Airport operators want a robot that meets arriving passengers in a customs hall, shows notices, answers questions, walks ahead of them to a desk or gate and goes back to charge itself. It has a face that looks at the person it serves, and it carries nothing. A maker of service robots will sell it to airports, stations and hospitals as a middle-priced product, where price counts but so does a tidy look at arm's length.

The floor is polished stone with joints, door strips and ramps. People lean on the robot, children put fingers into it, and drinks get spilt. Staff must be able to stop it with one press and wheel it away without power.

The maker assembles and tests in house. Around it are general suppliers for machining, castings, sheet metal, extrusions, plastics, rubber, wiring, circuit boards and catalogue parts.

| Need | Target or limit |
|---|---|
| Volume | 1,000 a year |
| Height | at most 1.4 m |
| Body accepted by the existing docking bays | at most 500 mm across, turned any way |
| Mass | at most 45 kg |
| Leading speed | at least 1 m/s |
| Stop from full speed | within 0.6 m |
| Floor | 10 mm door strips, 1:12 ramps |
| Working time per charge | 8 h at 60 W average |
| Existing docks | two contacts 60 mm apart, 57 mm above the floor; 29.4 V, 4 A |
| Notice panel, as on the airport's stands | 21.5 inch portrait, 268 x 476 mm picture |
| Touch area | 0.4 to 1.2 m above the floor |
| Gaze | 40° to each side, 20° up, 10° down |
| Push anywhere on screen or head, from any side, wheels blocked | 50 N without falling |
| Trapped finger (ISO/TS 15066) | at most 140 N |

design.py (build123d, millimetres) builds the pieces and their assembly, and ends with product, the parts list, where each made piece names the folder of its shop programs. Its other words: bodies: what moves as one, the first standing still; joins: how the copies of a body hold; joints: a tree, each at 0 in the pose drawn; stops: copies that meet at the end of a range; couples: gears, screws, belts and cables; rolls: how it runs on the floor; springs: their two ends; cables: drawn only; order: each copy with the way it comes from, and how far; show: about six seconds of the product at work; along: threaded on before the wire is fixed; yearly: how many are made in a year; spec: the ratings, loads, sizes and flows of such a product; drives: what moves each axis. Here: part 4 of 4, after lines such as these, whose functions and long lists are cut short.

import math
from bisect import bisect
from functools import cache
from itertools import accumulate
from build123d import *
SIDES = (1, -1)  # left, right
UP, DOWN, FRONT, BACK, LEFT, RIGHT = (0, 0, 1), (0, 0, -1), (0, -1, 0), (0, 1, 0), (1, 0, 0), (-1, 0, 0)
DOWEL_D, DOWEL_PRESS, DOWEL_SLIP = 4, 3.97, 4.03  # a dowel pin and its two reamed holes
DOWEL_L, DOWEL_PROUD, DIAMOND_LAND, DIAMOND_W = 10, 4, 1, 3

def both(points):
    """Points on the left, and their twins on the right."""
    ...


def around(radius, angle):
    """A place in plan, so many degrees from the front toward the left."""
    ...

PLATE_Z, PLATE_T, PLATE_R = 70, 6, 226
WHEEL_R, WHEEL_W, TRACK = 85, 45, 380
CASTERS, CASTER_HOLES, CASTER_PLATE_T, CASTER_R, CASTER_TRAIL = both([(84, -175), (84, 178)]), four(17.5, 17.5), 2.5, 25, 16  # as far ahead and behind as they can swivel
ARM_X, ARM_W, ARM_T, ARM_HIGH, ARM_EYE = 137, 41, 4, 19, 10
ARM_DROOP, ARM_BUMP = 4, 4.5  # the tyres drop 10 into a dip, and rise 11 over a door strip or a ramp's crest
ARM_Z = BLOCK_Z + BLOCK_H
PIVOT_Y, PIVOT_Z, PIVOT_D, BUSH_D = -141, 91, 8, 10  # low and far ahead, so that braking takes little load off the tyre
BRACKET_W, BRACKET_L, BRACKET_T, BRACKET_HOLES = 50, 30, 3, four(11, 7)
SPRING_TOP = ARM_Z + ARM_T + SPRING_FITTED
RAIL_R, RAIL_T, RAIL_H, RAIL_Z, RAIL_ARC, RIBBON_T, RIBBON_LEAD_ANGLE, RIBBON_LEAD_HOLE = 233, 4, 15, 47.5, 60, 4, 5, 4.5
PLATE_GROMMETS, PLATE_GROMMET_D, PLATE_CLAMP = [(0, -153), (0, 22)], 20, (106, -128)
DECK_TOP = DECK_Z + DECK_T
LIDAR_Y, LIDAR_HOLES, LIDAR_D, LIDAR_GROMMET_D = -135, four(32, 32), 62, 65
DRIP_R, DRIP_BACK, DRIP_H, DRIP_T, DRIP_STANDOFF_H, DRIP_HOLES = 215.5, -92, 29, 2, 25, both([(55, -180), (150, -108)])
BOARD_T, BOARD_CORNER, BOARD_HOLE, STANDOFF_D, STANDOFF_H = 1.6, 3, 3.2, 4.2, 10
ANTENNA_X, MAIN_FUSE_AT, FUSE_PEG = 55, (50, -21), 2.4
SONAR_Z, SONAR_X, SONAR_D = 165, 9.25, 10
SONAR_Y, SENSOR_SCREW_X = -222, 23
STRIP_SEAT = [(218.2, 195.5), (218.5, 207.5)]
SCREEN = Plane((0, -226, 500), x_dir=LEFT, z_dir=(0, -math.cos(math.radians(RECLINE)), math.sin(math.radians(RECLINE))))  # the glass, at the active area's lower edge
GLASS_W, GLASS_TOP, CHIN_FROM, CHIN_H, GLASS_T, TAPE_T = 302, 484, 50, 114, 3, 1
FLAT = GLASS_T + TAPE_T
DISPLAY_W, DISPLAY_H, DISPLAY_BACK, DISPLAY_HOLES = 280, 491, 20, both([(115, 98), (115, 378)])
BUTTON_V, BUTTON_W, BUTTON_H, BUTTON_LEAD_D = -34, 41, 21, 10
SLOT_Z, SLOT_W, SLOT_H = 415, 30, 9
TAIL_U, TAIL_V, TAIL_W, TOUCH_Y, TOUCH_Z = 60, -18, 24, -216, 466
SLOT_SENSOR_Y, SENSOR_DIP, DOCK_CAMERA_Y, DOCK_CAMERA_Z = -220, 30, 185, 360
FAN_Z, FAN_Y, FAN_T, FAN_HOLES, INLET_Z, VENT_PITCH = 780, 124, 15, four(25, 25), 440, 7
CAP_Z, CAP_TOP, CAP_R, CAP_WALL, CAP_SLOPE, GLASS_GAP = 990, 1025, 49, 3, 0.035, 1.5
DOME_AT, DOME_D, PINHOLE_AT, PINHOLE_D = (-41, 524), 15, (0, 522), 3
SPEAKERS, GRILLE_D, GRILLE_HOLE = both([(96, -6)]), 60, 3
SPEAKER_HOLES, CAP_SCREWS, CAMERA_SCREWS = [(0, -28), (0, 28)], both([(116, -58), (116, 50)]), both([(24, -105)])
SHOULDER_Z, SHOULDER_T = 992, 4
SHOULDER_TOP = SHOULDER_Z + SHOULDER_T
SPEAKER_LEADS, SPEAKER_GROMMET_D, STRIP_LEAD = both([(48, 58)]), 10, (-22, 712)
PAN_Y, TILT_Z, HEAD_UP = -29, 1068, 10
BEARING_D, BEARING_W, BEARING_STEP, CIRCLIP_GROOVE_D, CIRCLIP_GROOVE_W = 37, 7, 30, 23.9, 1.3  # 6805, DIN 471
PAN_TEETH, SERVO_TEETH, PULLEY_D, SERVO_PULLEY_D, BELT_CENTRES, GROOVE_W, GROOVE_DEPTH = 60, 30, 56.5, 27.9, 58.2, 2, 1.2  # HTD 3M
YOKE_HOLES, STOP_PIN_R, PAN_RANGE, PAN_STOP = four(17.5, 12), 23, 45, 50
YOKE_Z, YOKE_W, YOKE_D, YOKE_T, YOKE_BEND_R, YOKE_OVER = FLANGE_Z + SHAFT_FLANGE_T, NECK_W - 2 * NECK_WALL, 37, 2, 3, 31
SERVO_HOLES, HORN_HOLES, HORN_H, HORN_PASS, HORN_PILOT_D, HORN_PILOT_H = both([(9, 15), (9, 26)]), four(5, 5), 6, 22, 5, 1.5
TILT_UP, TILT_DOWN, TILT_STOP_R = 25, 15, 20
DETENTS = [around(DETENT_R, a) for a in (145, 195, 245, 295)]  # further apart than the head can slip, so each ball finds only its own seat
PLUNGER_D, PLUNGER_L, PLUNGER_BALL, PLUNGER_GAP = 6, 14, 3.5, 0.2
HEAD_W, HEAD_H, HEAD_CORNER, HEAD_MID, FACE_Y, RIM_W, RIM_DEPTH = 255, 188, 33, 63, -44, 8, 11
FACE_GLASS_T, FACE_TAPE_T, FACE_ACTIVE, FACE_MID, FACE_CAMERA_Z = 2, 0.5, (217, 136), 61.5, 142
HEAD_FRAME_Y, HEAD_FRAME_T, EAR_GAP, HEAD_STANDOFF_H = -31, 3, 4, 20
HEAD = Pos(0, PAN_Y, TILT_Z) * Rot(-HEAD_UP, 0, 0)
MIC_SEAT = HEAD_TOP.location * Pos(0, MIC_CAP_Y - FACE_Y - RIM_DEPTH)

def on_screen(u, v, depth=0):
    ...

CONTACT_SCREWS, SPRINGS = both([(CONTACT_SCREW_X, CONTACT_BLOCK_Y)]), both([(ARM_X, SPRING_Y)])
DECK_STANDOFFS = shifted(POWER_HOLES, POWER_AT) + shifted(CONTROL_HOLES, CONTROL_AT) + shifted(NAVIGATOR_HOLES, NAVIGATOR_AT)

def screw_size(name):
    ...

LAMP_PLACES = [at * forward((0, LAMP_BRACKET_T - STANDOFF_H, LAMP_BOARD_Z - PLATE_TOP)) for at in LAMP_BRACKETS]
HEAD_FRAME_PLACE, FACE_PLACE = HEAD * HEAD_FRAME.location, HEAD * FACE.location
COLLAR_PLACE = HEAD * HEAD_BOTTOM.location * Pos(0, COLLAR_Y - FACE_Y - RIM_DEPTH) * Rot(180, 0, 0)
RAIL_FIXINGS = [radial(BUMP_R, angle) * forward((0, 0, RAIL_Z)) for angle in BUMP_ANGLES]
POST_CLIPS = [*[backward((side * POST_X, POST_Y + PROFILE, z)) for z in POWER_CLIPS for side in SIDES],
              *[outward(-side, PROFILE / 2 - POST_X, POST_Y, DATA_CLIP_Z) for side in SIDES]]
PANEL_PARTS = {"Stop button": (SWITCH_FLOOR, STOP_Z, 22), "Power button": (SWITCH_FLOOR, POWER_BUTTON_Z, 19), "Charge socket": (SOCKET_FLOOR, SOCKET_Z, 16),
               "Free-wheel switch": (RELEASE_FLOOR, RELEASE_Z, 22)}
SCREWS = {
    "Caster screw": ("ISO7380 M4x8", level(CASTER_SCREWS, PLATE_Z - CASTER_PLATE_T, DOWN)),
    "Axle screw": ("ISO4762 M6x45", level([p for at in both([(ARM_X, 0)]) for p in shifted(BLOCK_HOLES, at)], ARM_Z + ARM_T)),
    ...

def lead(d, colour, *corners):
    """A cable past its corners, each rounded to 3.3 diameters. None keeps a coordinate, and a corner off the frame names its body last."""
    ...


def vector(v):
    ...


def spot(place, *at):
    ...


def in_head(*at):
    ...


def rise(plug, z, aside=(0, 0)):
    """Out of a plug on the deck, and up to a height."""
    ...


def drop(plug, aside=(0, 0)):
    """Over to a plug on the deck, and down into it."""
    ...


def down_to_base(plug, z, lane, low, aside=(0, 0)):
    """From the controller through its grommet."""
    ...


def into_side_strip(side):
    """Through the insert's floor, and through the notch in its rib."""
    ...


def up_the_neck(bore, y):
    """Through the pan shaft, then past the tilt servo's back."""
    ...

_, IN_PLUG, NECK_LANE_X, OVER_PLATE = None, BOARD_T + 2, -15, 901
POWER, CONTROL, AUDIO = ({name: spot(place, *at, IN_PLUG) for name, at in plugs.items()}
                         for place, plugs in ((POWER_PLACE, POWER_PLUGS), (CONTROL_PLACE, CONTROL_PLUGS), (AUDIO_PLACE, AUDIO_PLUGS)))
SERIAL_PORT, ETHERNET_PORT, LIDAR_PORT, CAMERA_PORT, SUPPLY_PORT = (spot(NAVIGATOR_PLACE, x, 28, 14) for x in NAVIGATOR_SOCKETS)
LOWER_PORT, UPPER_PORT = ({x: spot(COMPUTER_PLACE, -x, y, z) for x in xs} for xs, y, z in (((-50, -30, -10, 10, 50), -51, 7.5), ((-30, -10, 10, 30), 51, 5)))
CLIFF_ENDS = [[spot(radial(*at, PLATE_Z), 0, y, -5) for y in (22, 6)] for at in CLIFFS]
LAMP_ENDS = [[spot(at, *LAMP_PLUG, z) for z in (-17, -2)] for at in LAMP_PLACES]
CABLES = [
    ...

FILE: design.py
    # Sensors and lamps of the base
    lead(2.5, "grey", *down_to_base("cliff 1", 216, (0, -12), 155), (*PLATE_GROMMETS[0], _), (_, _, 56), *CLIFF_ENDS[0]),
    *[lead(2.5, "grey", *down_to_base(f"cliff {k}", 216, lane, low), (side * 4, PLATE_GROMMETS[0][1], _), (_, _, 56), (side * 45, PLATE_CLAMP[1], PLATE_Z - 6.5),
           (side * (PLATE_CLAMP[0] + 16), _, _), *CLIFF_ENDS[k - 1]) for k, side, lane, low in ((2, 1, (12, -4), 160), (3, -1, (-8, -8), 140))],
    lead(2.5, "grey", *down_to_base("bumper", 221, (-8, 0), 150), (0, PLATE_GROMMETS[0][1] + 4, _), (_, _, 48), (16, -170, _),
         *[(*around(r, RIBBON_LEAD_ANGLE), RAIL_Z) for r in (RAIL_R - 20, RAIL_R + RAIL_T)]),
    lead(2.5, "grey", *down_to_base("sonar", 231, (12, 4), SONAR_Z), (0, -190, _), (_, SONAR_Y + 7, _)),
    *[lead(2.5, "blue", *down_to_base("lamps", z, lane, low, (0, aside)), (*tuple(ends[0])[:2], _), *ends)
      for ends, z, lane, low, aside in zip(LAMP_ENDS, (226, 221), ((4, 0), (-4, -12)), (155, 150), (2, -2))],
    *[lead(2, "blue", *[(*around(r, -90 + side * 7), z) for r, z in ((219.5, STRIP_SEAT[0][1]), (219.5, 188.5), (205, 188.5), (205, 214))], *drop(CONTROL["ring"], (0, -side * 2)))
      for side in SIDES],
    lead(3, "grey", *rise(CONTROL["navigator"], 226), (-100, -55, _), (-60, _, _), *drop(SERIAL_PORT)),
    lead(3, "grey", *rise(LIDAR_PORT, 226), (_, -82, _), (_, _, DECK_TOP + 10), (_, LIDAR_Y + 38.5, _)),
    # Up the torso
    lead(3, "black", *rise(CAMERA_PORT, 272), (_, 100, _), (_, _, 480), (0, 135, _), (_, _, DOCK_CAMERA_Z), (_, DOCK_CAMERA_Y - 7, _)),  # with a loop for the rear shell
    lead(5, "blue", *rise(ETHERNET_PORT, 240), (-66, 30, _), (_, _, 610), (_, 67.5, 645), (_, _, 700), (LOWER_PORT[-50].X, _, 740), LOWER_PORT[-50]),
    # The front shell's three leads hang in loops from the middle clamp, and are plugged into its units while it stands 250 off
    lead(3, "grey", *rise(CONTROL["distance"], 235), (-96, -47.5, 265), (_, _, 585), (-65, _, _), (-50, -100, 345), (0, -180, _), (_, _, SLOT_Z), (_, SLOT_SENSOR_Y + 7, _)),
    lead(2.5, "grey", *rise(CONTROL["button"], 235), (-96, -43.5, 265), (_, _, 600), (-45, _, _), (_, -95, 410), (0, -160, _), (_, _, TOUCH_Z), on_screen(0, BUTTON_V, FLAT)),
    lead(3, "black", LOWER_PORT[-30], (_, _, 748), (-44, _, 725), (_, _, 615), (_, -51.5, _), (-96, _, _), (_, _, 520), (-20, _, _), (_, -60, 370), (TAIL_U, -175, _),
         (_, _, TOUCH_Z - 8.5), (_, TOUCH_Y + 7, _)),
    lead(2, "blue", *rise(CONTROL["sides"], 235, (0, -2)), (-96, -40, 290), (_, _, STRIP_LEAD[1]), (140, _, _), *into_side_strip(1)),
    lead(2, "blue", *rise(CONTROL["sides"], 235, (0, 2)), (-96, -30, 290), (_, _, STRIP_LEAD[1]), *into_side_strip(-1)),
    lead(2.5, "grey", *rise(CONTROL["presence"], 235), (-96, -35, 320), (_, _, 968), (-44, -88, _), (_, _, 1006), on_screen(*DOME_AT, CAP_WALL + 10)),
    lead(3, "grey", *rise(CONTROL["servos"], 235), (-96, -20, 300), (_, _, 972), (-45, _, _), (_, 40, _), (-12.3, _, _)),
    # The touch glass's flat tail goes through the shell under the display, to its controller on the same shell
    lead(0.5, "black", on_screen(TAIL_U, TAIL_V, GLASS_T), (_, TOUCH_Y + 3, _), (_, _, TOUCH_Z + 12)),
    # From the interaction computer
    lead(5, "black", UPPER_PORT[30], (_, _, OVER_PLATE), (_, -50, _), on_screen(30, 400, 55), on_screen(30, 400, DISPLAY_BACK + 8)),
    lead(3, "black", UPPER_PORT[10], (_, _, OVER_PLATE), (_, -76, _), (_, _, SHOULDER_Z - 7), (_, CAMERA_SCREWS[0][1] + 8, _)),
    lead(2, "black", LOWER_PORT[10], (_, _, 754), (1, 98, _), (_, _, 620), (16, _, _), (_, _, 754), (_, FAN_Y - FAN_T, _)),  # with a loop for the rear shell
    lead(3, "grey", LOWER_PORT[-10], (_, _, 750), (AUDIO["sound"].X, 92, _), (_, _, AUDIO["sound"].Z), AUDIO["sound"]),
    *[lead(2.5, "black", AUDIO[name], (_, 82, _), (side * 64, _, _), (_, _, 950), (*hole, 975), (_, _, SHOULDER_TOP + 10), (_, y, _), (x - side * 22, _, _))
      for side, name, hole, (x, y) in zip(SIDES, ("left", "right"), SPEAKER_LEADS, SPEAKERS)],
    # Through the neck, with a bow of slack over the tilt axis
    lead(3, "grey", (4, 40, SHOULDER_Z - 35), (_, _, 938), (3, PAN_Y + 4, _), (_, _, YOKE_Z + 5, "neck"), (_, _, TILT_Z - 10.2, "neck")),
    lead(4, "black", UPPER_PORT[-10], (_, _, OVER_PLATE), *up_the_neck((3, -4), -8), (_, _, TILT_Z + 30, "neck"), in_head(-14, 16, 78), in_head(-14, FACE_Y + 8, 78)),
    lead(2.5, "black", UPPER_PORT[-30] + Vector(2, 0), (_, _, OVER_PLATE), *up_the_neck((-2, 3), 3), (_, _, TILT_Z + 30, "neck"), in_head(-16, 38, 80),
         in_head(0, -5, FACE_CAMERA_Z), in_head(0, FACE_Y + 10.5, FACE_CAMERA_Z)),
    lead(2.5, "black", UPPER_PORT[-30] - Vector(2, 0), (_, _, OVER_PLATE), *up_the_neck((-6, -1), -2), (_, _, TILT_Z + 30, "neck"), in_head(-26, 26, 78), in_head(-22, 26, 110),
         (*spot(HEAD * MIC_SEAT, 0, 0, -25), "head"), (*spot(HEAD * MIC_SEAT, 0, 0, 0), "head")),
]


# ---------------------------------------------------------------- the product

def copies(name, *numbers):
    """copies("Pin", 3) are the first three; copies("Pin", 3, 4) the third to the fourth."""
    first, last = numbers if len(numbers) > 1 else (1, numbers[0] if numbers else len(SCREWS[name][1]))
    return [f"{name}-{k}" for k in range(first, last + 1)]


def out_of(place):
    return vector(Plane(place).z_dir)


def put(names, way, travel):
    return {"put": [names] if isinstance(names, str) else names, "from": vector(way), "travel": travel}


def built(name, steps, way, travel):
    """A group that is built aside, then put in as one."""
    return [{"group": name, "steps": steps}, put("@" + name, way, travel)]


def tighten(name, *numbers, travel=0):
    """One step for each direction in which these screws go in."""
    size, places = SCREWS[name]
    ways = {}
    for copy in copies(name, *numbers):
        ways.setdefault(tuple(out_of(places[int(copy.rpartition("-")[2]) - 1])), []).append(copy)
    return [put(names, way, travel or screw_size(size)[2] + 1) for way, names in ways.items()]


def made(name, material, finish, **more):
    return {name: {"folder": name.lower().replace(" ", "_"), "material": material, "finish": finish, **more}}


def unit(name, sold_as, material, finish, grams, **more):
    return {name: {"bought": sold_as, "material": material, "finish": finish, "grams": grams, **more}}


def thread(male, d, pitch, start, end):
    return {"male": male, "d": d, "pitch": pitch, "from": list(start), "to": list(end)}


def tapped(points, d, pitch, z0, z1):
    return [thread(False, d, pitch, (*p, z0), (*p, z1)) for p in points]


WHITE, BLACK, BLUE, STEEL, ALUMINIUM = "#f2f2f0 plastic", "#1c1d20 plastic", "#4f86f7 plastic", "zinc steel", "aluminium"
HUB_MOTOR = "brushless hub servo motor 6.5 inch, 24 V 150 W, 4 N m rated, 10 N m peak, with Hall sensors and 4096-count encoder"
DIAMOND_PIN = "hardened diamond locating pin 4 x 10, press fit"
CASTER = "swivel castor 50 mm, polyurethane wheel, ball bearings, 40 kg"
SERVO = "bus servo 12 V, steel gearbox 345:1, 1.6 N m rated, 4.9 N m stall, with 12-bit magnetic encoder"
TILT_BEARING_NAME, CABLE_CLAMP = "flanged ball bearing F688ZZ 8 x 16 x 5", "self-adhesive cable clamp 20 mm"
FACE_WAY, HEAD_UP_WAY, SCREEN_WAY = out_of(FACE_PLACE), out_of(HEAD), vector(SCREEN.z_dir)
BEHIND_FACE, BEHIND_SCREEN = vector(-Vector(FACE_WAY)), vector(-SCREEN.z_dir)

PIECES = {
    **made("Base plate", "mild steel S235", STEEL), **made("Swing arm", "mild steel S235", STEEL), **made("Pivot bracket", "mild steel S235", STEEL),
    **made("Axle block", "aluminium 6061-T6", ALUMINIUM), **made("Axle cap", "mild steel S235", STEEL), **made("Cross tie", "mild steel S235", STEEL),
    **made("Wheel spring", "spring steel", "blackened steel"), **made("Spring cap", "aluminium 6061-T6", ALUMINIUM),
    **made("Battery tray", "steel DC01", STEEL), **made("Battery strap", "steel DC01", STEEL), **made("Battery pad", "foam", "black rubber"),
    **made("Switch bracket", "mild steel S235", STEEL), **made("Bumper rail", "mild steel S235", STEEL), **made("Drip tray", "aluminium 5052-H32", "black paint"),
    **made("Contact block", "acetal (POM)", BLACK), **made("Dock contact", "brass C360", "nickel"),
    **made("Deck pillar", "aluminium 6061-T6", ALUMINIUM), **made("Deck", "aluminium 5052-H32", ALUMINIUM), **made("Lamp bracket", "steel DC01", STEEL),
    **made("Power board", "FR4", "green plastic"), **made("Controller board", "FR4", "green plastic"),
    **made("Audio board", "FR4", "green plastic"), **made("Lamp board", "FR4", "white plastic"),
    **made("Post", "aluminium 6063-T6", ALUMINIUM), **made("Crossbar", "aluminium 6063-T6", ALUMINIUM),
    **made("Left screen bracket", "steel DC01", STEEL), **made("Right screen bracket", "steel DC01", STEEL),
    **made("Computer plate", "aluminium 5052-H32", ALUMINIUM), **made("Shoulder plate", "aluminium 5052-H32", ALUMINIUM),
    **made("Pan housing", "aluminium 6061-T6", ALUMINIUM), **made("Bearing spacer", "aluminium 6061-T6", ALUMINIUM),
    **made("Pan shaft", "aluminium 6061-T6", ALUMINIUM), **made("Pan pulley", "aluminium 6061-T6", ALUMINIUM),
    **made("Yoke", "structural steel S355", STEEL), **made("Tilt pin", "stainless steel 303", "stainless steel"), **made("Head frame", "aluminium 5052-H32", ALUMINIUM),
    **made("Detent disc", "alloy steel 42CrMo4", "blackened steel"),
    **made("Front skirt", "ABS", WHITE), **made("Rear skirt", "ABS", WHITE), **made("Battery hatch", "ABS", WHITE), **made("Bumper", "TPU", "#2a2c38 plastic"),
    **made("Lamp band", "PC", "#12164a plastic"), **made("Lamp lens", "PC", "#d6efff plastic"), **made("Front ring", "acrylic", BLUE), **made("Ring window", "acrylic", BLUE),
    **made("Front shell", "ABS", WHITE), **made("Rear shell", "ABS", WHITE), **made("Shoulder cap", "ABS", BLACK),
    **made("Left side insert", "ABS", BLACK), **made("Right side insert", "ABS", BLACK), **made("Light guide", "acrylic", BLUE), **made("Side panel", "ABS", WHITE),
    **made("Camera bezel", "stainless steel 304", "stainless steel"), **made("Camera window", "acrylic", "clear"),
    **made("Chest glass tape", "foam", BLACK), **made("Face glass tape", "foam", BLACK), **made("Display pad", "foam", "black rubber"),
    **made("Neck cover", "ABS", BLACK), **made("Head rim", "PC-ABS", WHITE), **made("Head shell", "PC-ABS", WHITE),
    **made("Neck collar", "PC-ABS", WHITE), **made("Microphone cap", "PC-ABS", WHITE),
    **{name: {"bought": size} for name, (size, _) in SCREWS.items()},
    **{f"{where} standoff": {"bought": f"STANDOFF M3x{STANDOFF_H}"} for where in ("Lamp", "Deck", "Computer")},
    "Head standoff": {"bought": f"STANDOFF M3x{HEAD_STANDOFF_H}"}, "Drip tray standoff": {"bought": f"STANDOFF M3x{DRIP_STANDOFF_H}"}, "Slot washer": {"bought": "ISO7089 M5"},
    **{f"{where} dowel": {"bought": f"ISO2338 {DOWEL_D}x{DOWEL_L}"} for where in ("Bracket", "Block")},
    **unit("Bracket diamond pin", DIAMOND_PIN, "steel", "steel", 0.8), **unit("Block diamond pin", DIAMOND_PIN, "steel", "steel", 0.8),
    **{f"{where} nut": {"bought": f"CLINCH M{d}"} for where, d in (("Foot", 5), ("Strap", 4), ("Rear shell", 4), ("Neck cover", 3), ("Tilt pin", 4), ("Tilt stop", 5))},
    "Pivot nut": {"bought": "ISO7040 M6"}, "Spring lock nut": {"bought": "ISO4032 M8"}, "Contact nut": {"bought": "ISO7040 M5"}, "Plunger nut": {"bought": "ISO4035 M6"},
    "Pan bearing outer ring": {"bought": "BEARING 6805"}, "Pan bearing inner ring": {"bought": "BEARING 6805"},
    **unit("Tilt bearing outer ring", TILT_BEARING_NAME, "steel", "steel", 3), **unit("Tilt bearing inner ring", TILT_BEARING_NAME, "steel", "steel", 1.5),
    **unit("Pan stop pin", "hardened dowel pin ISO 8734, 4 x 16", "bearing steel 100Cr6", "steel", 1.6),
    **unit("Ball plunger", "spring ball plunger M6 x 14, ball 3.5, 19 to 28 N over 1 mm", "steel", "blackened steel", 2,
           threads=[thread(True, PLUNGER_D, 1, (0, 0, PLUNGER_GAP), (0, 0, PLUNGER_GAP + PLUNGER_L))]),
    **unit("Flat cable clamp", "self-adhesive flat cable clamp 40 mm", "PA6", WHITE, 1.5),
    **unit("Post cable clamp", CABLE_CLAMP, "PA6", WHITE, 1), **unit("Plate cable clamp", CABLE_CLAMP, "PA6", WHITE, 1),
    **unit("Rail spacer", "spacer sleeve 8 x 4.3 x 9", "steel", STEEL, 2.5),
    **unit("Harness socket", "snap-in panel socket, 10 ways, keyed, 9 A", "PA6", WHITE, 6), **unit("Harness plug", "latching crimp plug, 10 ways, keyed, 9 A", "PA6", WHITE, 5),
    **unit("Pan circlip", "circlip DIN 471 25 x 1.2", "spring steel", "blackened steel", 2, flexible=True),
    **unit("Slot nut", "T-slot nut M5 with spring ball, slot 6", "steel", STEEL, 3.5, threads=tapped([(0, 0)], 5, 0.8, -0.3, -5.3)),
    **unit("Pivot bolt", "shoulder screw ISO 7379 8 x 50, M6", "steel", "blackened steel", 27, threads=[thread(True, 6, 1, (0, 0, 0.1 - BRACKET_W), (0, 0, -BRACKET_W - 11))]),
    **unit("Pivot bush", "flanged polymer plain bush 8 x 10 x 5", "acetal (POM)", "dark grey plastic", 0.4),
    **unit("Droop buffer", "rubber buffer sleeve 20 x 8", "rubber", "black rubber", 6), **unit("Bump buffer", "rubber buffer ring 16 x 8, 80 Shore A", "rubber", "black rubber", 1.5),
    **unit("Plate grommet", "rubber grommet for a 20 mm hole", "rubber", "black rubber", 2), **unit("Deck grommet", "rubber grommet for a 40 mm hole", "rubber", "black rubber", 4),
    **unit("Shoulder grommet", "rubber grommet for a 10 mm hole", "rubber", "black rubber", 1), **unit("Lidar grommet", "rubber grommet for a 65 mm hole", "rubber", "black rubber", 5),
    **unit("Drip tray seal", "self-adhesive EPDM foam sealing strip 4 x 3, 475 long", "foam", "black rubber", 1),
    **unit("Caster plate", CASTER, "steel", STEEL, 70), **unit("Caster fork", CASTER, "steel", STEEL, 55), **unit("Caster wheel", CASTER, "TPU", "grey rubber", 50),
    **unit("Hub motor stator", HUB_MOTOR, "steel", "copper", 1400), **unit("Hub motor rotor", HUB_MOTOR, "aluminium", ALUMINIUM, 1000),
    **unit("Hub motor tyre", HUB_MOTOR, "rubber", "black rubber", 520),
    **unit("Battery", "lithium-ion battery pack 7S7P 25.2 V 24 Ah with protection board, thermistor and pull handle", "ABS", "#2456a8 plastic", 3000),
    **unit("Wheel driver", "two-channel hub servo driver 24 V, 15 A rated, 30 A peak, CAN, quick-stop input", "aluminium", "black paint", 420),
    **unit("Lidar", "360 degree time-of-flight lidar scanner 25 m, 5 V", "PC", BLACK, 190),
    **unit("Navigation computer", "navigation computer with heat sink and inertial sensor, 12 V 8 W", "aluminium", "dark grey paint", 190),
    **unit("Interaction computer", "eight-core computer 8 GB with heat sink and wireless, 12 V 10 W", "aluminium", "dark grey paint", 380,
           threads=[thread(False, 6, 0.75, (x, 51, 7), (x, 44, 7)) for x in (ANTENNA_X, -ANTENNA_X)]),
    **unit("Antenna", "stub antenna 2.4 and 5 GHz", "ABS", BLACK, 7, threads=[thread(True, 6, 0.75, (0, 0, 0), (0, 0, -6))]),
    **unit("Cliff sensor", "infrared cliff sensor 5 V", "ABS", BLACK, 5),
    **unit("Bumper switch", "self-adhesive ribbon safety switch 10 x 4, 490 long, 30 V 0.03 A, 1 mm to trip, with 8k2 end resistor", "TPE", BLACK, 22),
    **unit("Ultrasonic sensor", "ultrasonic range sensor pair 5 V", "ABS", BLACK, 10),
    **unit("Distance sensor", "time-of-flight distance sensor 5 V, 8 x 8 zones over 45 degrees, 4 m, UART 3.3 V", "ABS", BLACK, 6),
    **unit("Docking camera", "time-of-flight and infrared camera, 70 x 60 degrees, USB 5 V", "ABS", BLACK, 8),
    **unit("Presence sensor", "passive infrared presence sensor 5 V", "ABS", "#d9d9d4 plastic", 3),
    **unit("Brow camera", "binocular depth camera, USB 5 V", "aluminium", "#1f3a40 paint", 35, threads=tapped(both([(CAMERA_SCREWS[0][0], 0)]), 3, 0.5, 0, -5.5)),
    **unit("Face camera", "camera module 13 MP, USB 5 V", "PC", BLACK, 2), **unit("Microphone array", "six-microphone array, USB 5 V", "FR4", "green plastic", 22),
    **unit("Ring LED strip", "self-adhesive blue LED strip 12 V 1.5 W", "silicone", BLUE, 14), **unit("Side LED strip", "self-adhesive blue LED strip 12 V 2 W", "silicone", BLUE, 14),
    **unit("Chest display", "open-frame LCD 21.5 inch 1080 x 1920, 12 V 16 W", "steel", "#ecd2c4 plastic", 2700, threads=tapped(DISPLAY_HOLES, 4, 0.7, -DISPLAY_BACK, 8 - DISPLAY_BACK)),
    **unit("Chest glass", "toughened touch glass 3 mm", "glass", "clear", 1220), **unit("Face glass", "toughened cover glass 2 mm", "glass", "clear", 200),
    **unit("Touch controller", "capacitive touch controller, USB 5 V", "FR4", "green plastic", 8),
    **unit("Face display", "LCD 10.1 inch 1280 x 800, 12 V 3 W", "steel", "#23252b plastic", 230),
    **unit("Call button", "self-adhesive lit touch button 5 V", "PC", "#d8d8dc plastic", 4),
    **unit("Speaker", "boxed loudspeaker 4 ohm 5 W", "ABS", BLACK, 60), **unit("Fan", "fan 60 x 15, 12 V 1 W", "PBT-GF30", BLACK, 30),
    **unit("Stop button", "emergency stop button 22 mm, latching, two normally closed contacts 24 V 3 A", "PA6", "#d01818 plastic", 45, threads=[thread(True, 22, 1, (0, 0, 0), (0, 0, -14))]),
    **unit("Power button", "latching push button switch 19 mm, 36 V 5 A", "stainless steel", "stainless steel", 18, threads=[thread(True, 19, 1, (0, 0, 0), (0, 0, -14))]),
    **unit("Charge socket", "GX16 panel socket, 3 pins, 30 V 7 A", "zinc", "nickel", 14, threads=[thread(True, 16, 1, (0, 0, 0), (0, 0, -10))]),
    **unit("Free-wheel switch", "key switch 22 mm, two positions, four normally closed contacts and one normally open, 24 V 10 A", "zinc", "nickel", 120,
           threads=[thread(True, 22, 1, (0, 0, 0), (0, 0, -14))]),
    **{f"{name} nut": {"bought": f"panel nut M{d} x 1", "material": "brass", "finish": "nickel", "grams": 5, "threads": tapped([(0, 0)], d, 1, 0, 5)} for name, (_, _, d) in PANEL_PARTS.items()},
    **unit("Servo case", SERVO, "aluminium", "black paint", 68, threads=tapped(SERVO_HOLES, 2.5, 0.45, 0, -5.5)),
    **unit("Servo horn", SERVO, "aluminium", ALUMINIUM, 6, threads=tapped(HORN_HOLES, 2.5, 0.45, HORN_H, 0.2)),
    **unit("Servo pulley", "flanged timing pulley HTD 3M, 30 teeth, for a servo horn", "aluminium", ALUMINIUM, 17),
    **unit("Pan belt", "toothed belt HTD 255-3M-6, 3 mm pitch", "rubber", "black rubber", 4),
}


def with_nuts(sheet, nuts, nut_way, way, travel):
    """A sheet piece whose nuts are pressed in before it is fitted."""
    return built(sheet.lower(), [{"put": [sheet]}, put(nuts, nut_way, 5)], way, travel)


def rail_bracket(k):
    inward = -Vector(out_of(RAIL_FIXINGS[k - 1]))
    return [put(f"Rail spacer-{k}", inward, 10), put(f"Switch bracket-{k}", inward, 10), *tighten("Rail screw", k, k)]


def swing_unit(k, side):
    way, inward = (side, 0, 0), (-side, 0, 0)
    return [*built(f"swing unit {k}", [
        {"put": [f"Swing arm-{k}"]}, put(f"Pivot bush-{2 * k - 1}", LEFT, 7), put(f"Pivot bush-{2 * k}", RIGHT, 7),
        *built(f"axle block {k}", [{"put": [f"Axle block-{k}"]}, put([f"Block dowel-{k}", f"Block diamond pin-{k}"], UP, 8)], DOWN, 35),
        put([f"Hub motor {part}-{k}" for part in ("stator", "rotor", "tyre")], way, 60), put(f"Axle cap-{k}", DOWN, 20), *tighten("Axle screw", 2 * k - 1, 2 * k)], UP, 100),
        put(f"Pivot bolt-{k}", inward, 65), put(f"Pivot nut-{k}", way, 13)]


def side_unit(k, name, way):
    """Insert, strip, guide and panel are screwed together on the bench."""
    return built(f"side {k}", [{"put": [f"{name} side insert-1"]}, *[put(f"{part}-{k}", way, 15) for part in ("Side LED strip", "Light guide", "Side panel")],
                               *tighten("Side panel screw", 2 * k - 1, 2 * k)], way, 45)


def lamp_unit(k):
    way = Vector(out_of(LAMP_PLACES[k - 1]))
    return built(f"lamp {k}", [{"put": [f"Lamp bracket-{k}"]}, put(copies("Lamp standoff", 2 * k - 1, 2 * k), -way, 12), put(f"Lamp board-{k}", way, 10),
                               *tighten("Lamp board screw", 2 * k - 1, 2 * k)], UP, 30)


def ring_half(k, name):
    return built(f"ring {k}", [{"put": [f"{name}-1"]}, put(f"Ring LED strip-{k}", DOWN, 15)], UP, 15)


ORDER = [
    {"put": ["Base plate-1"]}, put(copies("Bracket dowel", 2) + copies("Bracket diamond pin", 2), UP, 8), put(copies("Plate grommet", 2), UP, 8),
    *[put([f"Caster {part}-{k}" for part in ("plate", "fork", "wheel")], DOWN, 20) for k in range(1, 5)], *tighten("Caster screw", travel=75),
    put("Bumper-1", DOWN, 40), put(copies("Cliff sensor", 3), DOWN, 10), *tighten("Cliff sensor screw"), put(copies("Plate cable clamp", 2), DOWN, 10),
    *built("bumper rail", [{"put": ["Bumper rail-1"]}, *[step for k in range(1, 5) for step in rail_bracket(k)], put("Bumper switch-1", FRONT, 15)], DOWN, 70),
    *tighten("Bumper screw", travel=35),
    *built("contacts", [{"put": ["Contact block-1"]}, put(copies("Dock contact", 2), BACK, 30), put(copies("Contact nut", 2), FRONT, 13)], DOWN, 20), *tighten("Contact block screw"),
    put(copies("Pivot bracket", 2), UP, 10), *tighten("Pivot bracket screw"), put(copies("Droop buffer", 2), UP, 10), *swing_unit(1, 1), *swing_unit(2, -1),
    put(copies("Wheel spring", 2), UP, 30),
    *[step for k in (1, 2) for step in built(f"spring bolt {k}", [{"put": [f"Spring bolt-{k}"]}, put(f"Spring cap-{k}", DOWN, 112), put(f"Bump buffer-{k}", DOWN, 65)], UP, 112)],
    put(copies("Spring lock nut", 2), DOWN, 12),
    put("Wheel driver-1", UP, 60), *tighten("Wheel driver screw"), put("Cross tie-1", UP, 60), *tighten("Cross tie screw"),  # with both arms on their buffers
    *built("tray", [{"put": ["Battery tray-1"]}, put(copies("Strap nut", 2), FRONT, 5), put(copies("Battery pad", 2), DOWN, 80)], UP, 60), *tighten("Tray screw"),
    *lamp_unit(1), *lamp_unit(2), *tighten("Lamp bracket screw"), put(copies("Deck pillar", 4), UP, 100), *tighten("Pillar screw"),
    *built("deck", [{"put": ["Deck-1"]}, put(copies("Deck standoff", len(DECK_STANDOFFS)), DOWN, 12), put(copies("Drip tray standoff", 4), DOWN, 27), put(copies("Foot nut", 4), DOWN, 5),
                    put(copies("Deck grommet", 2), UP, 8), put("Lidar-1", UP, 10), *tighten("Lidar screw"),
                    put(["Power board-1", "Controller board-1", "Navigation computer-1"], UP, 40), *tighten("Deck board screw")], UP, 20), *tighten("Deck screw"),
    *built("front skirt", [{"put": ["Front skirt-1"]}, put("Lamp band-1", FRONT, 15), put(copies("Lamp lens", 2), FRONT, 15), put("Ultrasonic sensor-1", BACK, 20), *tighten("Sonar screw")], FRONT, 240),
    put("Rear skirt-1", BACK, 240), *tighten("Skirt screw"), *ring_half(1, "Front ring"), *ring_half(2, "Ring window"),
    put("Drip tray seal-1", UP, 25), *built("drip tray", [{"put": ["Drip tray-1"]}, put("Lidar grommet-1", UP, 8)], UP, 25), *tighten("Drip tray screw"),
    put(copies("Post", 2), UP, 160), *tighten("Post screw"),
    put(copies("Slot nut", 16), UP, 760), *with_nuts("Left screen bracket-1", copies("Rear shell nut", 3), FRONT, UP, 820),
    *with_nuts("Right screen bracket-1", copies("Rear shell nut", 4, 6), FRONT, UP, 820),
    put(copies("Slot washer", 6)[::2], LEFT, 5), put(copies("Slot washer", 6)[1::2], RIGHT, 5), *tighten("Screen bracket screw"), *tighten("Foot screw", travel=20),
    put(copies("Flat cable clamp", 3), RIGHT, 10), *[put(copy, out_of(at), 15) for copy, at in zip(copies("Post cable clamp", 6), POST_CLIPS)],
    put(copies("Crossbar", 3), LEFT, 350), *tighten("Crossbar screw"), put(copies("Slot nut", 17, 18), LEFT, 30), put(copies("Slot nut", 19, 20), RIGHT, 30),
    put("Chest display-1", SCREEN_WAY, 30), *tighten("Display screw"),
    *built("computer plate", [{"put": ["Computer plate-1"]}, put(copies("Computer standoff", 8), FRONT, 12), put("Harness socket-1", FRONT, 15)], BACK, 80),
    put(copies("Slot washer", 7, 10), BACK, 5), *tighten("Computer plate screw"),
    *built("computer", [{"put": ["Interaction computer-1"]}, put(copies("Antenna", 2), UP, 8)], BACK, 80), put("Audio board-1", BACK, 80), *tighten("Computer screw"),
    *built("shoulders", [
        {"put": ["Shoulder plate-1"]}, put(copies("Shoulder grommet", 2), UP, 8),
        *built("pan bearings", [{"put": ["Pan housing-1"]}, put(["Pan bearing outer ring-1", "Pan bearing inner ring-1"], UP, 40), put("Bearing spacer-1", UP, 32),
                                put(["Pan bearing outer ring-2", "Pan bearing inner ring-2"], UP, 10)], DOWN, 10), *tighten("Pan housing screw"),
        put(["Servo case-1", "Servo horn-1"], DOWN, 10), *tighten("Pan servo screw"),
        *built("pan shaft", [{"put": ["Pan shaft-1"]}, *built("pan pulley", [{"put": ["Pan pulley-1"]}, put("Pan stop pin-1", DOWN, 12)], DOWN, 62),
                             *built("yoke", [{"put": ["Yoke-1"]}, put("Neck cover nut-1", RIGHT, 5), put(["Neck cover nut-2", "Tilt pin nut-1"], LEFT, 5)], UP, 10), *tighten("Yoke screw"),
                             {"put": ["Servo case-2", "Servo horn-2"], "path": [[-HORN_H - HORN_PILOT_H - 0.5, 0, 0], [0, 0, 50]]},
                             *tighten("Tilt servo screw")], UP, 50),
        put("Pan circlip-1", DOWN, 8), put("Servo pulley-1", UP, 15), *tighten("Servo pulley screw"),
        {"put": ["Pan belt-1"], "in_place": "wound"},  # the closed belt is looped over the yoke onto both pulleys, and tensioned by sliding the servo
        put(copies("Speaker", 2), UP, 10), *tighten("Speaker screw"), put("Brow camera-1", DOWN, 10), *tighten("Camera screw")], UP, 50), *tighten("Shoulder plate screw"),
    *side_unit(1, "Left", LEFT), *side_unit(2, "Right", RIGHT), put(copies("Slot washer", 11, 14), BACK, 5), *tighten("Side insert screw"),
    *built("cap", [{"put": ["Shoulder cap-1"]}, put("Camera bezel-1", SCREEN_WAY, 5), put("Camera window-1", SCREEN_WAY, 5),
                   {"put": ["Presence sensor-1"], "path": [[0, 9, 0], [0, 0, -45]]}], UP, 135), *tighten("Cap screw"),
    {"put": ["Neck cover-1"], "path": [[0, 0, 6], [60, 0, 0]]}, {"put": ["Neck cover-2"], "path": [[0, 0, 6], [-60, 0, 0]]}, *tighten("Neck cover screw"),
    put("Detent disc-1", LEFT, 10), *tighten("Tilt horn screw"),
    {"group": "face", "steps": [
        {"put": ["Head rim-1"]}, put("Face glass tape-1", FACE_WAY, 5), put("Face glass-1", FACE_WAY, 5), put(["Face display-1", "Face camera-1"], BEHIND_FACE, 15),
        *built("head frame", [{"put": ["Head frame-1"]}, put(copies("Head standoff", 4), FACE_WAY, 22), put("Tilt stop nut-1", LEFT, 5),
                              put(copies("Display pad", 2), FACE_WAY, 10)], BEHIND_FACE, 15),
        *tighten("Rim screw")]},
    put("@face", FACE_WAY, 60),
    *[step for k, way in ((1, RIGHT), (2, LEFT)) for step in (put([f"Tilt bearing {ring} ring-{k}" for ring in ("outer", "inner")], way, 8), put(f"Tilt pin-{k}", way, 10))],
    *tighten("Tilt pin screw"), *tighten("Tilt stop screw"), put(copies("Ball plunger", len(DETENTS)), LEFT, 10), put(copies("Plunger nut", len(DETENTS)), LEFT, 10),
    *built("head shell", [{"put": ["Head shell-1"]}, put("Neck collar-1", out_of(COLLAR_PLACE), 10), put("Microphone array-1", HEAD_UP_WAY, 10), put("Microphone cap-1", HEAD_UP_WAY, 10)], BACK, 90),
    *tighten("Head shell screw"),
    *built("front shell", [{"put": ["Front shell-1"]}, put("Chest glass tape-1", FRONT, 10), put("Chest glass-1", FRONT, 10), put("Call button-1", SCREEN_WAY, 10),
                           put("Distance sensor-1", BACK, 20), *tighten("Slot sensor screw", 2), put("Touch controller-1", BACK, 20), *tighten("Touch controller screw")], FRONT, 250),
    *tighten("Front shell screw", travel=420),
    put("Battery-1", BACK, 190), put("Battery strap-1", BACK, 40), *tighten("Strap screw"), put("Battery hatch-1", BACK, 20), *tighten("Hatch screw"),
    put("Harness plug-1", BACK, 15),
    *built("rear shell", [{"put": ["Rear shell-1"]}, put("Fan-1", FRONT, 30), *tighten("Fan screw"), put("Docking camera-1", FRONT, 20), *tighten("Slot sensor screw", 3, 4),
                          put([f"{name}-1" for name in PANEL_PARTS], BACK, 80), put([f"{name} nut-1" for name in PANEL_PARTS], FRONT, 72)], BACK, 240), *tighten("Rear shell screw"),
]

# The bumper's apron bends too, 2.5 mm to trip its switch and 3.5 mm to its stop; it, the buttons, the fan's rotor and the lidar's scanner have no joints
BODIES = {"frame": ["Base plate-1"], "drive axle": ["Cross tie-1", *copies("Cross tie screw"), *copies("Axle screw"), *copies("Pivot bush", 4),
                                                   *[c for name in ("Swing arm", "Axle block", "Block dowel", "Block diamond pin", "Axle cap", "Hub motor stator") for c in copies(name, 2)]]}
JOINTS = [{"name": "suspension", "type": "hinge", "on": "frame", "moves": "drive axle", "at": [ARM_X, PIVOT_Y, PIVOT_Z], "axis": LEFT, "range": [-ARM_DROOP, ARM_BUMP]}]
STOPS = [{"joint": "suspension", "at": at, "between": [f"Swing arm-{k}", f"{buffer} buffer-{k}"]} for at, buffer in ((-ARM_DROOP, "Droop"), (ARM_BUMP, "Bump")) for k in (1, 2)]
for k, (side, name) in enumerate(zip(SIDES, ("left", "right")), 1):
    BODIES[f"{name} wheel"] = [f"Hub motor rotor-{k}", f"Hub motor tyre-{k}"]
    JOINTS += [{"name": f"{name} wheel", "type": "hinge", "on": "drive axle", "moves": f"{name} wheel", "at": [side * TRACK / 2, 0, WHEEL_R], "axis": LEFT}]

for k, (x, y) in enumerate(CASTERS, 1):
    BODIES[f"caster fork {k}"], BODIES[f"caster wheel {k}"] = [f"Caster fork-{k}"], [f"Caster wheel-{k}"]
    JOINTS += [{"name": f"caster swivel {k}", "type": "hinge", "on": "frame", "moves": f"caster fork {k}", "at": [x, y, PLATE_Z - 9], "axis": UP},
               {"name": f"caster wheel {k}", "type": "hinge", "on": f"caster fork {k}", "moves": f"caster wheel {k}", "at": [x, y + CASTER_TRAIL, CASTER_R], "axis": LEFT}]
BODIES["pan servo output"] = ["Servo horn-1", "Servo pulley-1", *copies("Servo pulley screw")]
BODIES["neck"] = ["Pan shaft-1", "Pan circlip-1", "Pan pulley-1", "Pan stop pin-1", "Yoke-1", "Servo case-2", "Tilt pin-1", "Tilt bearing inner ring-1", *copies("Pan bearing inner ring", 2),
                  "Tilt pin nut-1", "Tilt pin screw-1", *copies("Neck cover nut", 2), *copies("Neck cover", 2), *[c for name in ("Yoke", "Tilt servo", "Neck cover") for c in copies(f"{name} screw")]]
# Once the balls have let go, the head swings free on its two bearings until the servo sweeps the disc back under them; that slip has no joint
BODIES["head"] = [*[f"{name}-1" for name in ("Head frame", "Head rim", "Head shell", "Neck collar", "Microphone cap", "Microphone array", "Face glass", "Face glass tape", "Face display",
                                             "Face camera", "Tilt stop nut", "Detent disc")], "Servo horn-2", "Tilt pin-2", "Tilt pin screw-2", "Tilt bearing inner ring-2", *copies("Head standoff", 4),
                  *[c for name in ("Display pad", "Tilt bearing outer ring") for c in copies(name, 2)], *[c for name in ("Ball plunger", "Plunger nut") for c in copies(name, len(DETENTS))],
                  *[c for name in ("Tilt horn", "Tilt stop", "Rim", "Head shell") for c in copies(f"{name} screw")]]
# The servos end the head's ranges; the stop pin lies 5 degrees further on, the stop screw 2
JOINTS += [{"name": "head pan", "type": "hinge", "on": "frame", "moves": "neck", "at": [0, PAN_Y, SHOULDER_Z - (BEARING_STEP + BEARING_W) / 2], "axis": UP, "range": [-PAN_RANGE, PAN_RANGE]},
           {"name": "pan servo", "type": "hinge", "on": "frame", "moves": "pan servo output", "at": [0, PAN_Y + BELT_CENTRES, SHOULDER_Z], "axis": UP},
           {"name": "head tilt", "type": "hinge", "on": "neck", "moves": "head", "at": [0, PAN_Y, TILT_Z], "axis": LEFT, "range": [HEAD_UP - TILT_UP, HEAD_UP + TILT_DOWN]}]

JOINS = [
    # Standoffs and nuts are self-clinching: the sheet flows into their undercut as they are pressed in
    *[[copy, sheet, "press"] for name, count, sheet in (("Deck standoff", len(DECK_STANDOFFS), "Deck-1"), ("Computer standoff", 8, "Computer plate-1"), ("Head standoff", 4, "Head frame-1"),
                                                        ("Drip tray standoff", 4, "Deck-1"), ("Foot nut", 4, "Deck-1"), ("Strap nut", 2, "Battery tray-1"), ("Neck cover nut", 2, "Yoke-1"),
                                                        ("Tilt pin nut", 1, "Yoke-1"), ("Tilt stop nut", 1, "Head frame-1")) for copy in copies(name, count)],
    *[[copy, f"{side} screen bracket-1", "press"] for k, side in ((1, "Left"), (2, "Right")) for copy in copies("Rear shell nut", 3 * k - 2, 3 * k)],
    *[[copy, f"{holder}-{k}", "press"] for name, holder in (("Lamp standoff", "Lamp bracket"), ("Pivot bush", "Swing arm"))
      for k in (1, 2) for copy in copies(name, 2 * k - 1, 2 * k)],
    *[[f"{where} {pin}-{k}", holder, "press"] for k in (1, 2) for where, holder in (("Bracket", "Base plate-1"), ("Block", f"Axle block-{k}")) for pin in ("dowel", "diamond pin")],
    *[[f"{name} buffer-{k}", f"Spring bolt-{k}", "press"] for name in ("Bump", "Droop") for k in (1, 2)],  # rubber, stretched over the bolt
    ["Pan stop pin-1", "Pan pulley-1", "press"], ["Pan circlip-1", "Pan shaft-1", "snap"],
    ["Harness socket-1", "Computer plate-1", "snap"], ["Harness plug-1", "Harness socket-1", "snap"], ["Lidar grommet-1", "Drip tray-1", "snap"],
    *[[copy, f"{sheet}-1", "snap"] for name, sheet in (("Plate", "Base plate"), ("Deck", "Deck"), ("Shoulder", "Shoulder plate")) for copy in copies(f"{name} grommet", 2)],
    *[[f"{a}-1", f"{b}-1", "glue"] for a, b in (
        ("Lamp band", "Front skirt"), ("Front ring", "Front skirt"), ("Ring window", "Rear skirt"), ("Bumper switch", "Bumper rail"), ("Chest glass tape", "Front shell"), ("Chest glass", "Chest glass tape"),
        ("Call button", "Front shell"), ("Camera bezel", "Shoulder cap"), ("Camera window", "Shoulder cap"), ("Presence sensor", "Shoulder cap"), ("Face glass tape", "Head rim"),
        ("Face glass", "Face glass tape"), ("Face display", "Face glass tape"), ("Face camera", "Face glass tape"), ("Neck collar", "Head shell"), ("Microphone array", "Head shell"),
        ("Microphone cap", "Head shell"), ("Drip tray seal", "Front ring"))],
    *[[copy, "Base plate-1", "glue"] for copy in copies("Plate cable clamp", 2)],
    *[[copy, "Right screen bracket-1", "glue"] for copy in copies("Flat cable clamp", 3)],
    *[[copy, f"Post-{k % 2 + 1}", "glue"] for k, copy in enumerate(copies("Post cable clamp", 6))],
    *[[copy, "Battery tray-1", "glue"] for copy in copies("Battery pad", 2)],
    *[[f"{a}-{k}", b, "glue"] for k, insert, ring in ((1, "Left side insert-1", "Front ring-1"), (2, "Right side insert-1", "Ring window-1")) for a, b in (
        ("Lamp lens", "Front skirt-1"), ("Ring LED strip", ring), ("Side LED strip", insert), ("Display pad", "Head frame-1"))],
]

product = {
    "name": "Airport guide service robot",
    "yearly": 1000,
    "pieces": PIECES, "bodies": BODIES, "joins": JOINS, "joints": JOINTS, "stops": STOPS, "order": ORDER,
    "couples": [{"follows": "pan servo", "drive": "head pan", "between": ["Servo pulley-1", "Pan pulley-1"], "belt": "Pan belt-1"}],
    "springs": [{"copy": f"Wheel spring-{k}", "from": ["drive axle", [x, y, ARM_Z + ARM_T]], "to": ["frame", [x, y, SPRING_TOP]]} for k, (x, y) in enumerate(SPRINGS, 1)],
    "drives": [*[{"joint": f"{name} wheel", "by": [f"Hub motor stator-{k}", f"Hub motor rotor-{k}"], "rated": 4, "peak": 10, "speed": 810} for k, name in ((1, "left"), (2, "right"))],
               # The servos can give more: these are the limits that are set in them, and the tilt's lies under what its ball detents pass
               {"joint": "head pan", "by": ["Servo case-1", "Servo horn-1"], "rated": 1, "peak": 3, "speed": 60},
               {"joint": "head tilt", "by": ["Servo case-2", "Servo horn-2"], "rated": 0.8, "peak": 1.2, "speed": 40}],
    "rolls": {"along": FRONT, "wheels": [["left wheel", "Hub motor tyre-1"], ["right wheel", "Hub motor tyre-2"], *[[f"caster wheel {k}", f"Caster wheel-{k}"] for k in range(1, 5)]]},
    # Rails, all from the power board
    #   25.2 V, battery through a 30 A fuse: wheel driver (12.5 A rated, 30 A peak) through the 30 A motor relay, whose coil runs through the stop button;
    #   a capacitor holds that coil for 1.8 s, in which the driver brakes the wheels (1.5 m/s2: 0.8 s and 0.48 m from 1.2 m/s, on a floor of friction 0.4;
    #   down a 1:12 ramp 0.5 m/s2: 1.4 s and 0.49 m from 0.7 m/s)
    #   Before that relay closes, a small one fills the driver's capacitors through 15 ohm for 0.2 s. The controller reads the driver's supply back:
    #   it closes the relay only when that has risen, and will not drive again if it stays up with the relay open
    #   29.4 V 4 A charge: dock contacts through a diode and the charge relay, rear socket through a diode, both through a 6.3 A fuse; neither is ever live from the battery
    #   The charger's plug bridges the socket's third pin to ground, which holds the motor and precharge relays off, whatever the program does
    #   25.2 V through a 5 A fuse and the power button: three step-down converters of 5 A each, and a fuse in each branch
    #   12 V A, 3.2 A: interaction computer with face display and fan (fuse 2 A), chest display (2 A), navigation computer (1.5 A)
    #   12 V B, 4 A peak: relay coils (0.5 A) and controller (4 A), and from there servos (3 A), lamps and LED strips (1.5 A)
    #   5 V, 2 A: controller and sensors (1.5 A), amplifier (2 A)
    # Drivers and inputs
    #   hub motors with their Hall sensors and encoders: wheel driver, one cable through each axle. They brake electrically, and hold a parked robot with up to 1.5 N m each;
    #   whenever the driver has no supply, two relays on the power board short their phases, and the robot only creeps on a ramp (0.1 m/s on 1:12)
    #   free-wheel key switch: its closed contacts lie in those shorts. Turned, it opens them so that staff can wheel the robot away, and holds the motor relay off as the charger's plug does
    #   pan and tilt servos with their encoders: the controller's servo bus, chained through the pan shaft
    #   the stop button's second contact: the coils of the precharge relay and of the controller's servo relay, which at once takes 12 V off both servos and off the wheel driver's quick-stop input
    #   cliff, bumper, ultrasonic and presence sensors, call button, lamps and strips: controller
    #   distance sensor, which sees a drop 0.8 m ahead of the casters: the controller's four-way UART socket
    #   lidar and docking camera: navigation computer.  Displays, other cameras, microphones and fan: interaction computer.  Speakers: audio board
    #   touch glass: by its flat tail to the touch controller on the front shell, and from there by USB to the interaction computer
    "cables": CABLES,
    "show": [{"light": True, "seconds": 0.4}, {"move": {"head pan": -45, "head tilt": -12}, "seconds": 1}, {"move": {"head pan": 45}, "seconds": 1.5},
             {"move": {"head pan": 0, "head tilt": 22}, "seconds": 0.9}, {"move": {"head tilt": 0}, "seconds": 0.6}, {"move": {"roll": 700}, "seconds": 2}],
    "spec": {"size": [470, 481, 1235], "grams": 38000, "volts": 25.2, "watts": 60, "run_hours": 8,
             "loads": [{"on": "Chest glass-1", "newtons": 50, "way": BEHIND_SCREEN}, {"on": "Head rim-1", "newtons": 50, "way": RIGHT},
                       {"on": "Head rim-1", "newtons": 50, "way": BEHIND_FACE, "at": vector(spot(HEAD, 0, FACE_Y, HEAD_MID + (HEAD_H - RIM_W) / 2))},
                       {"on": "Bumper rail-1", "newtons": 235, "way": BACK, "at": [0, -RAIL_R - RAIL_T, RAIL_Z]}]},
}
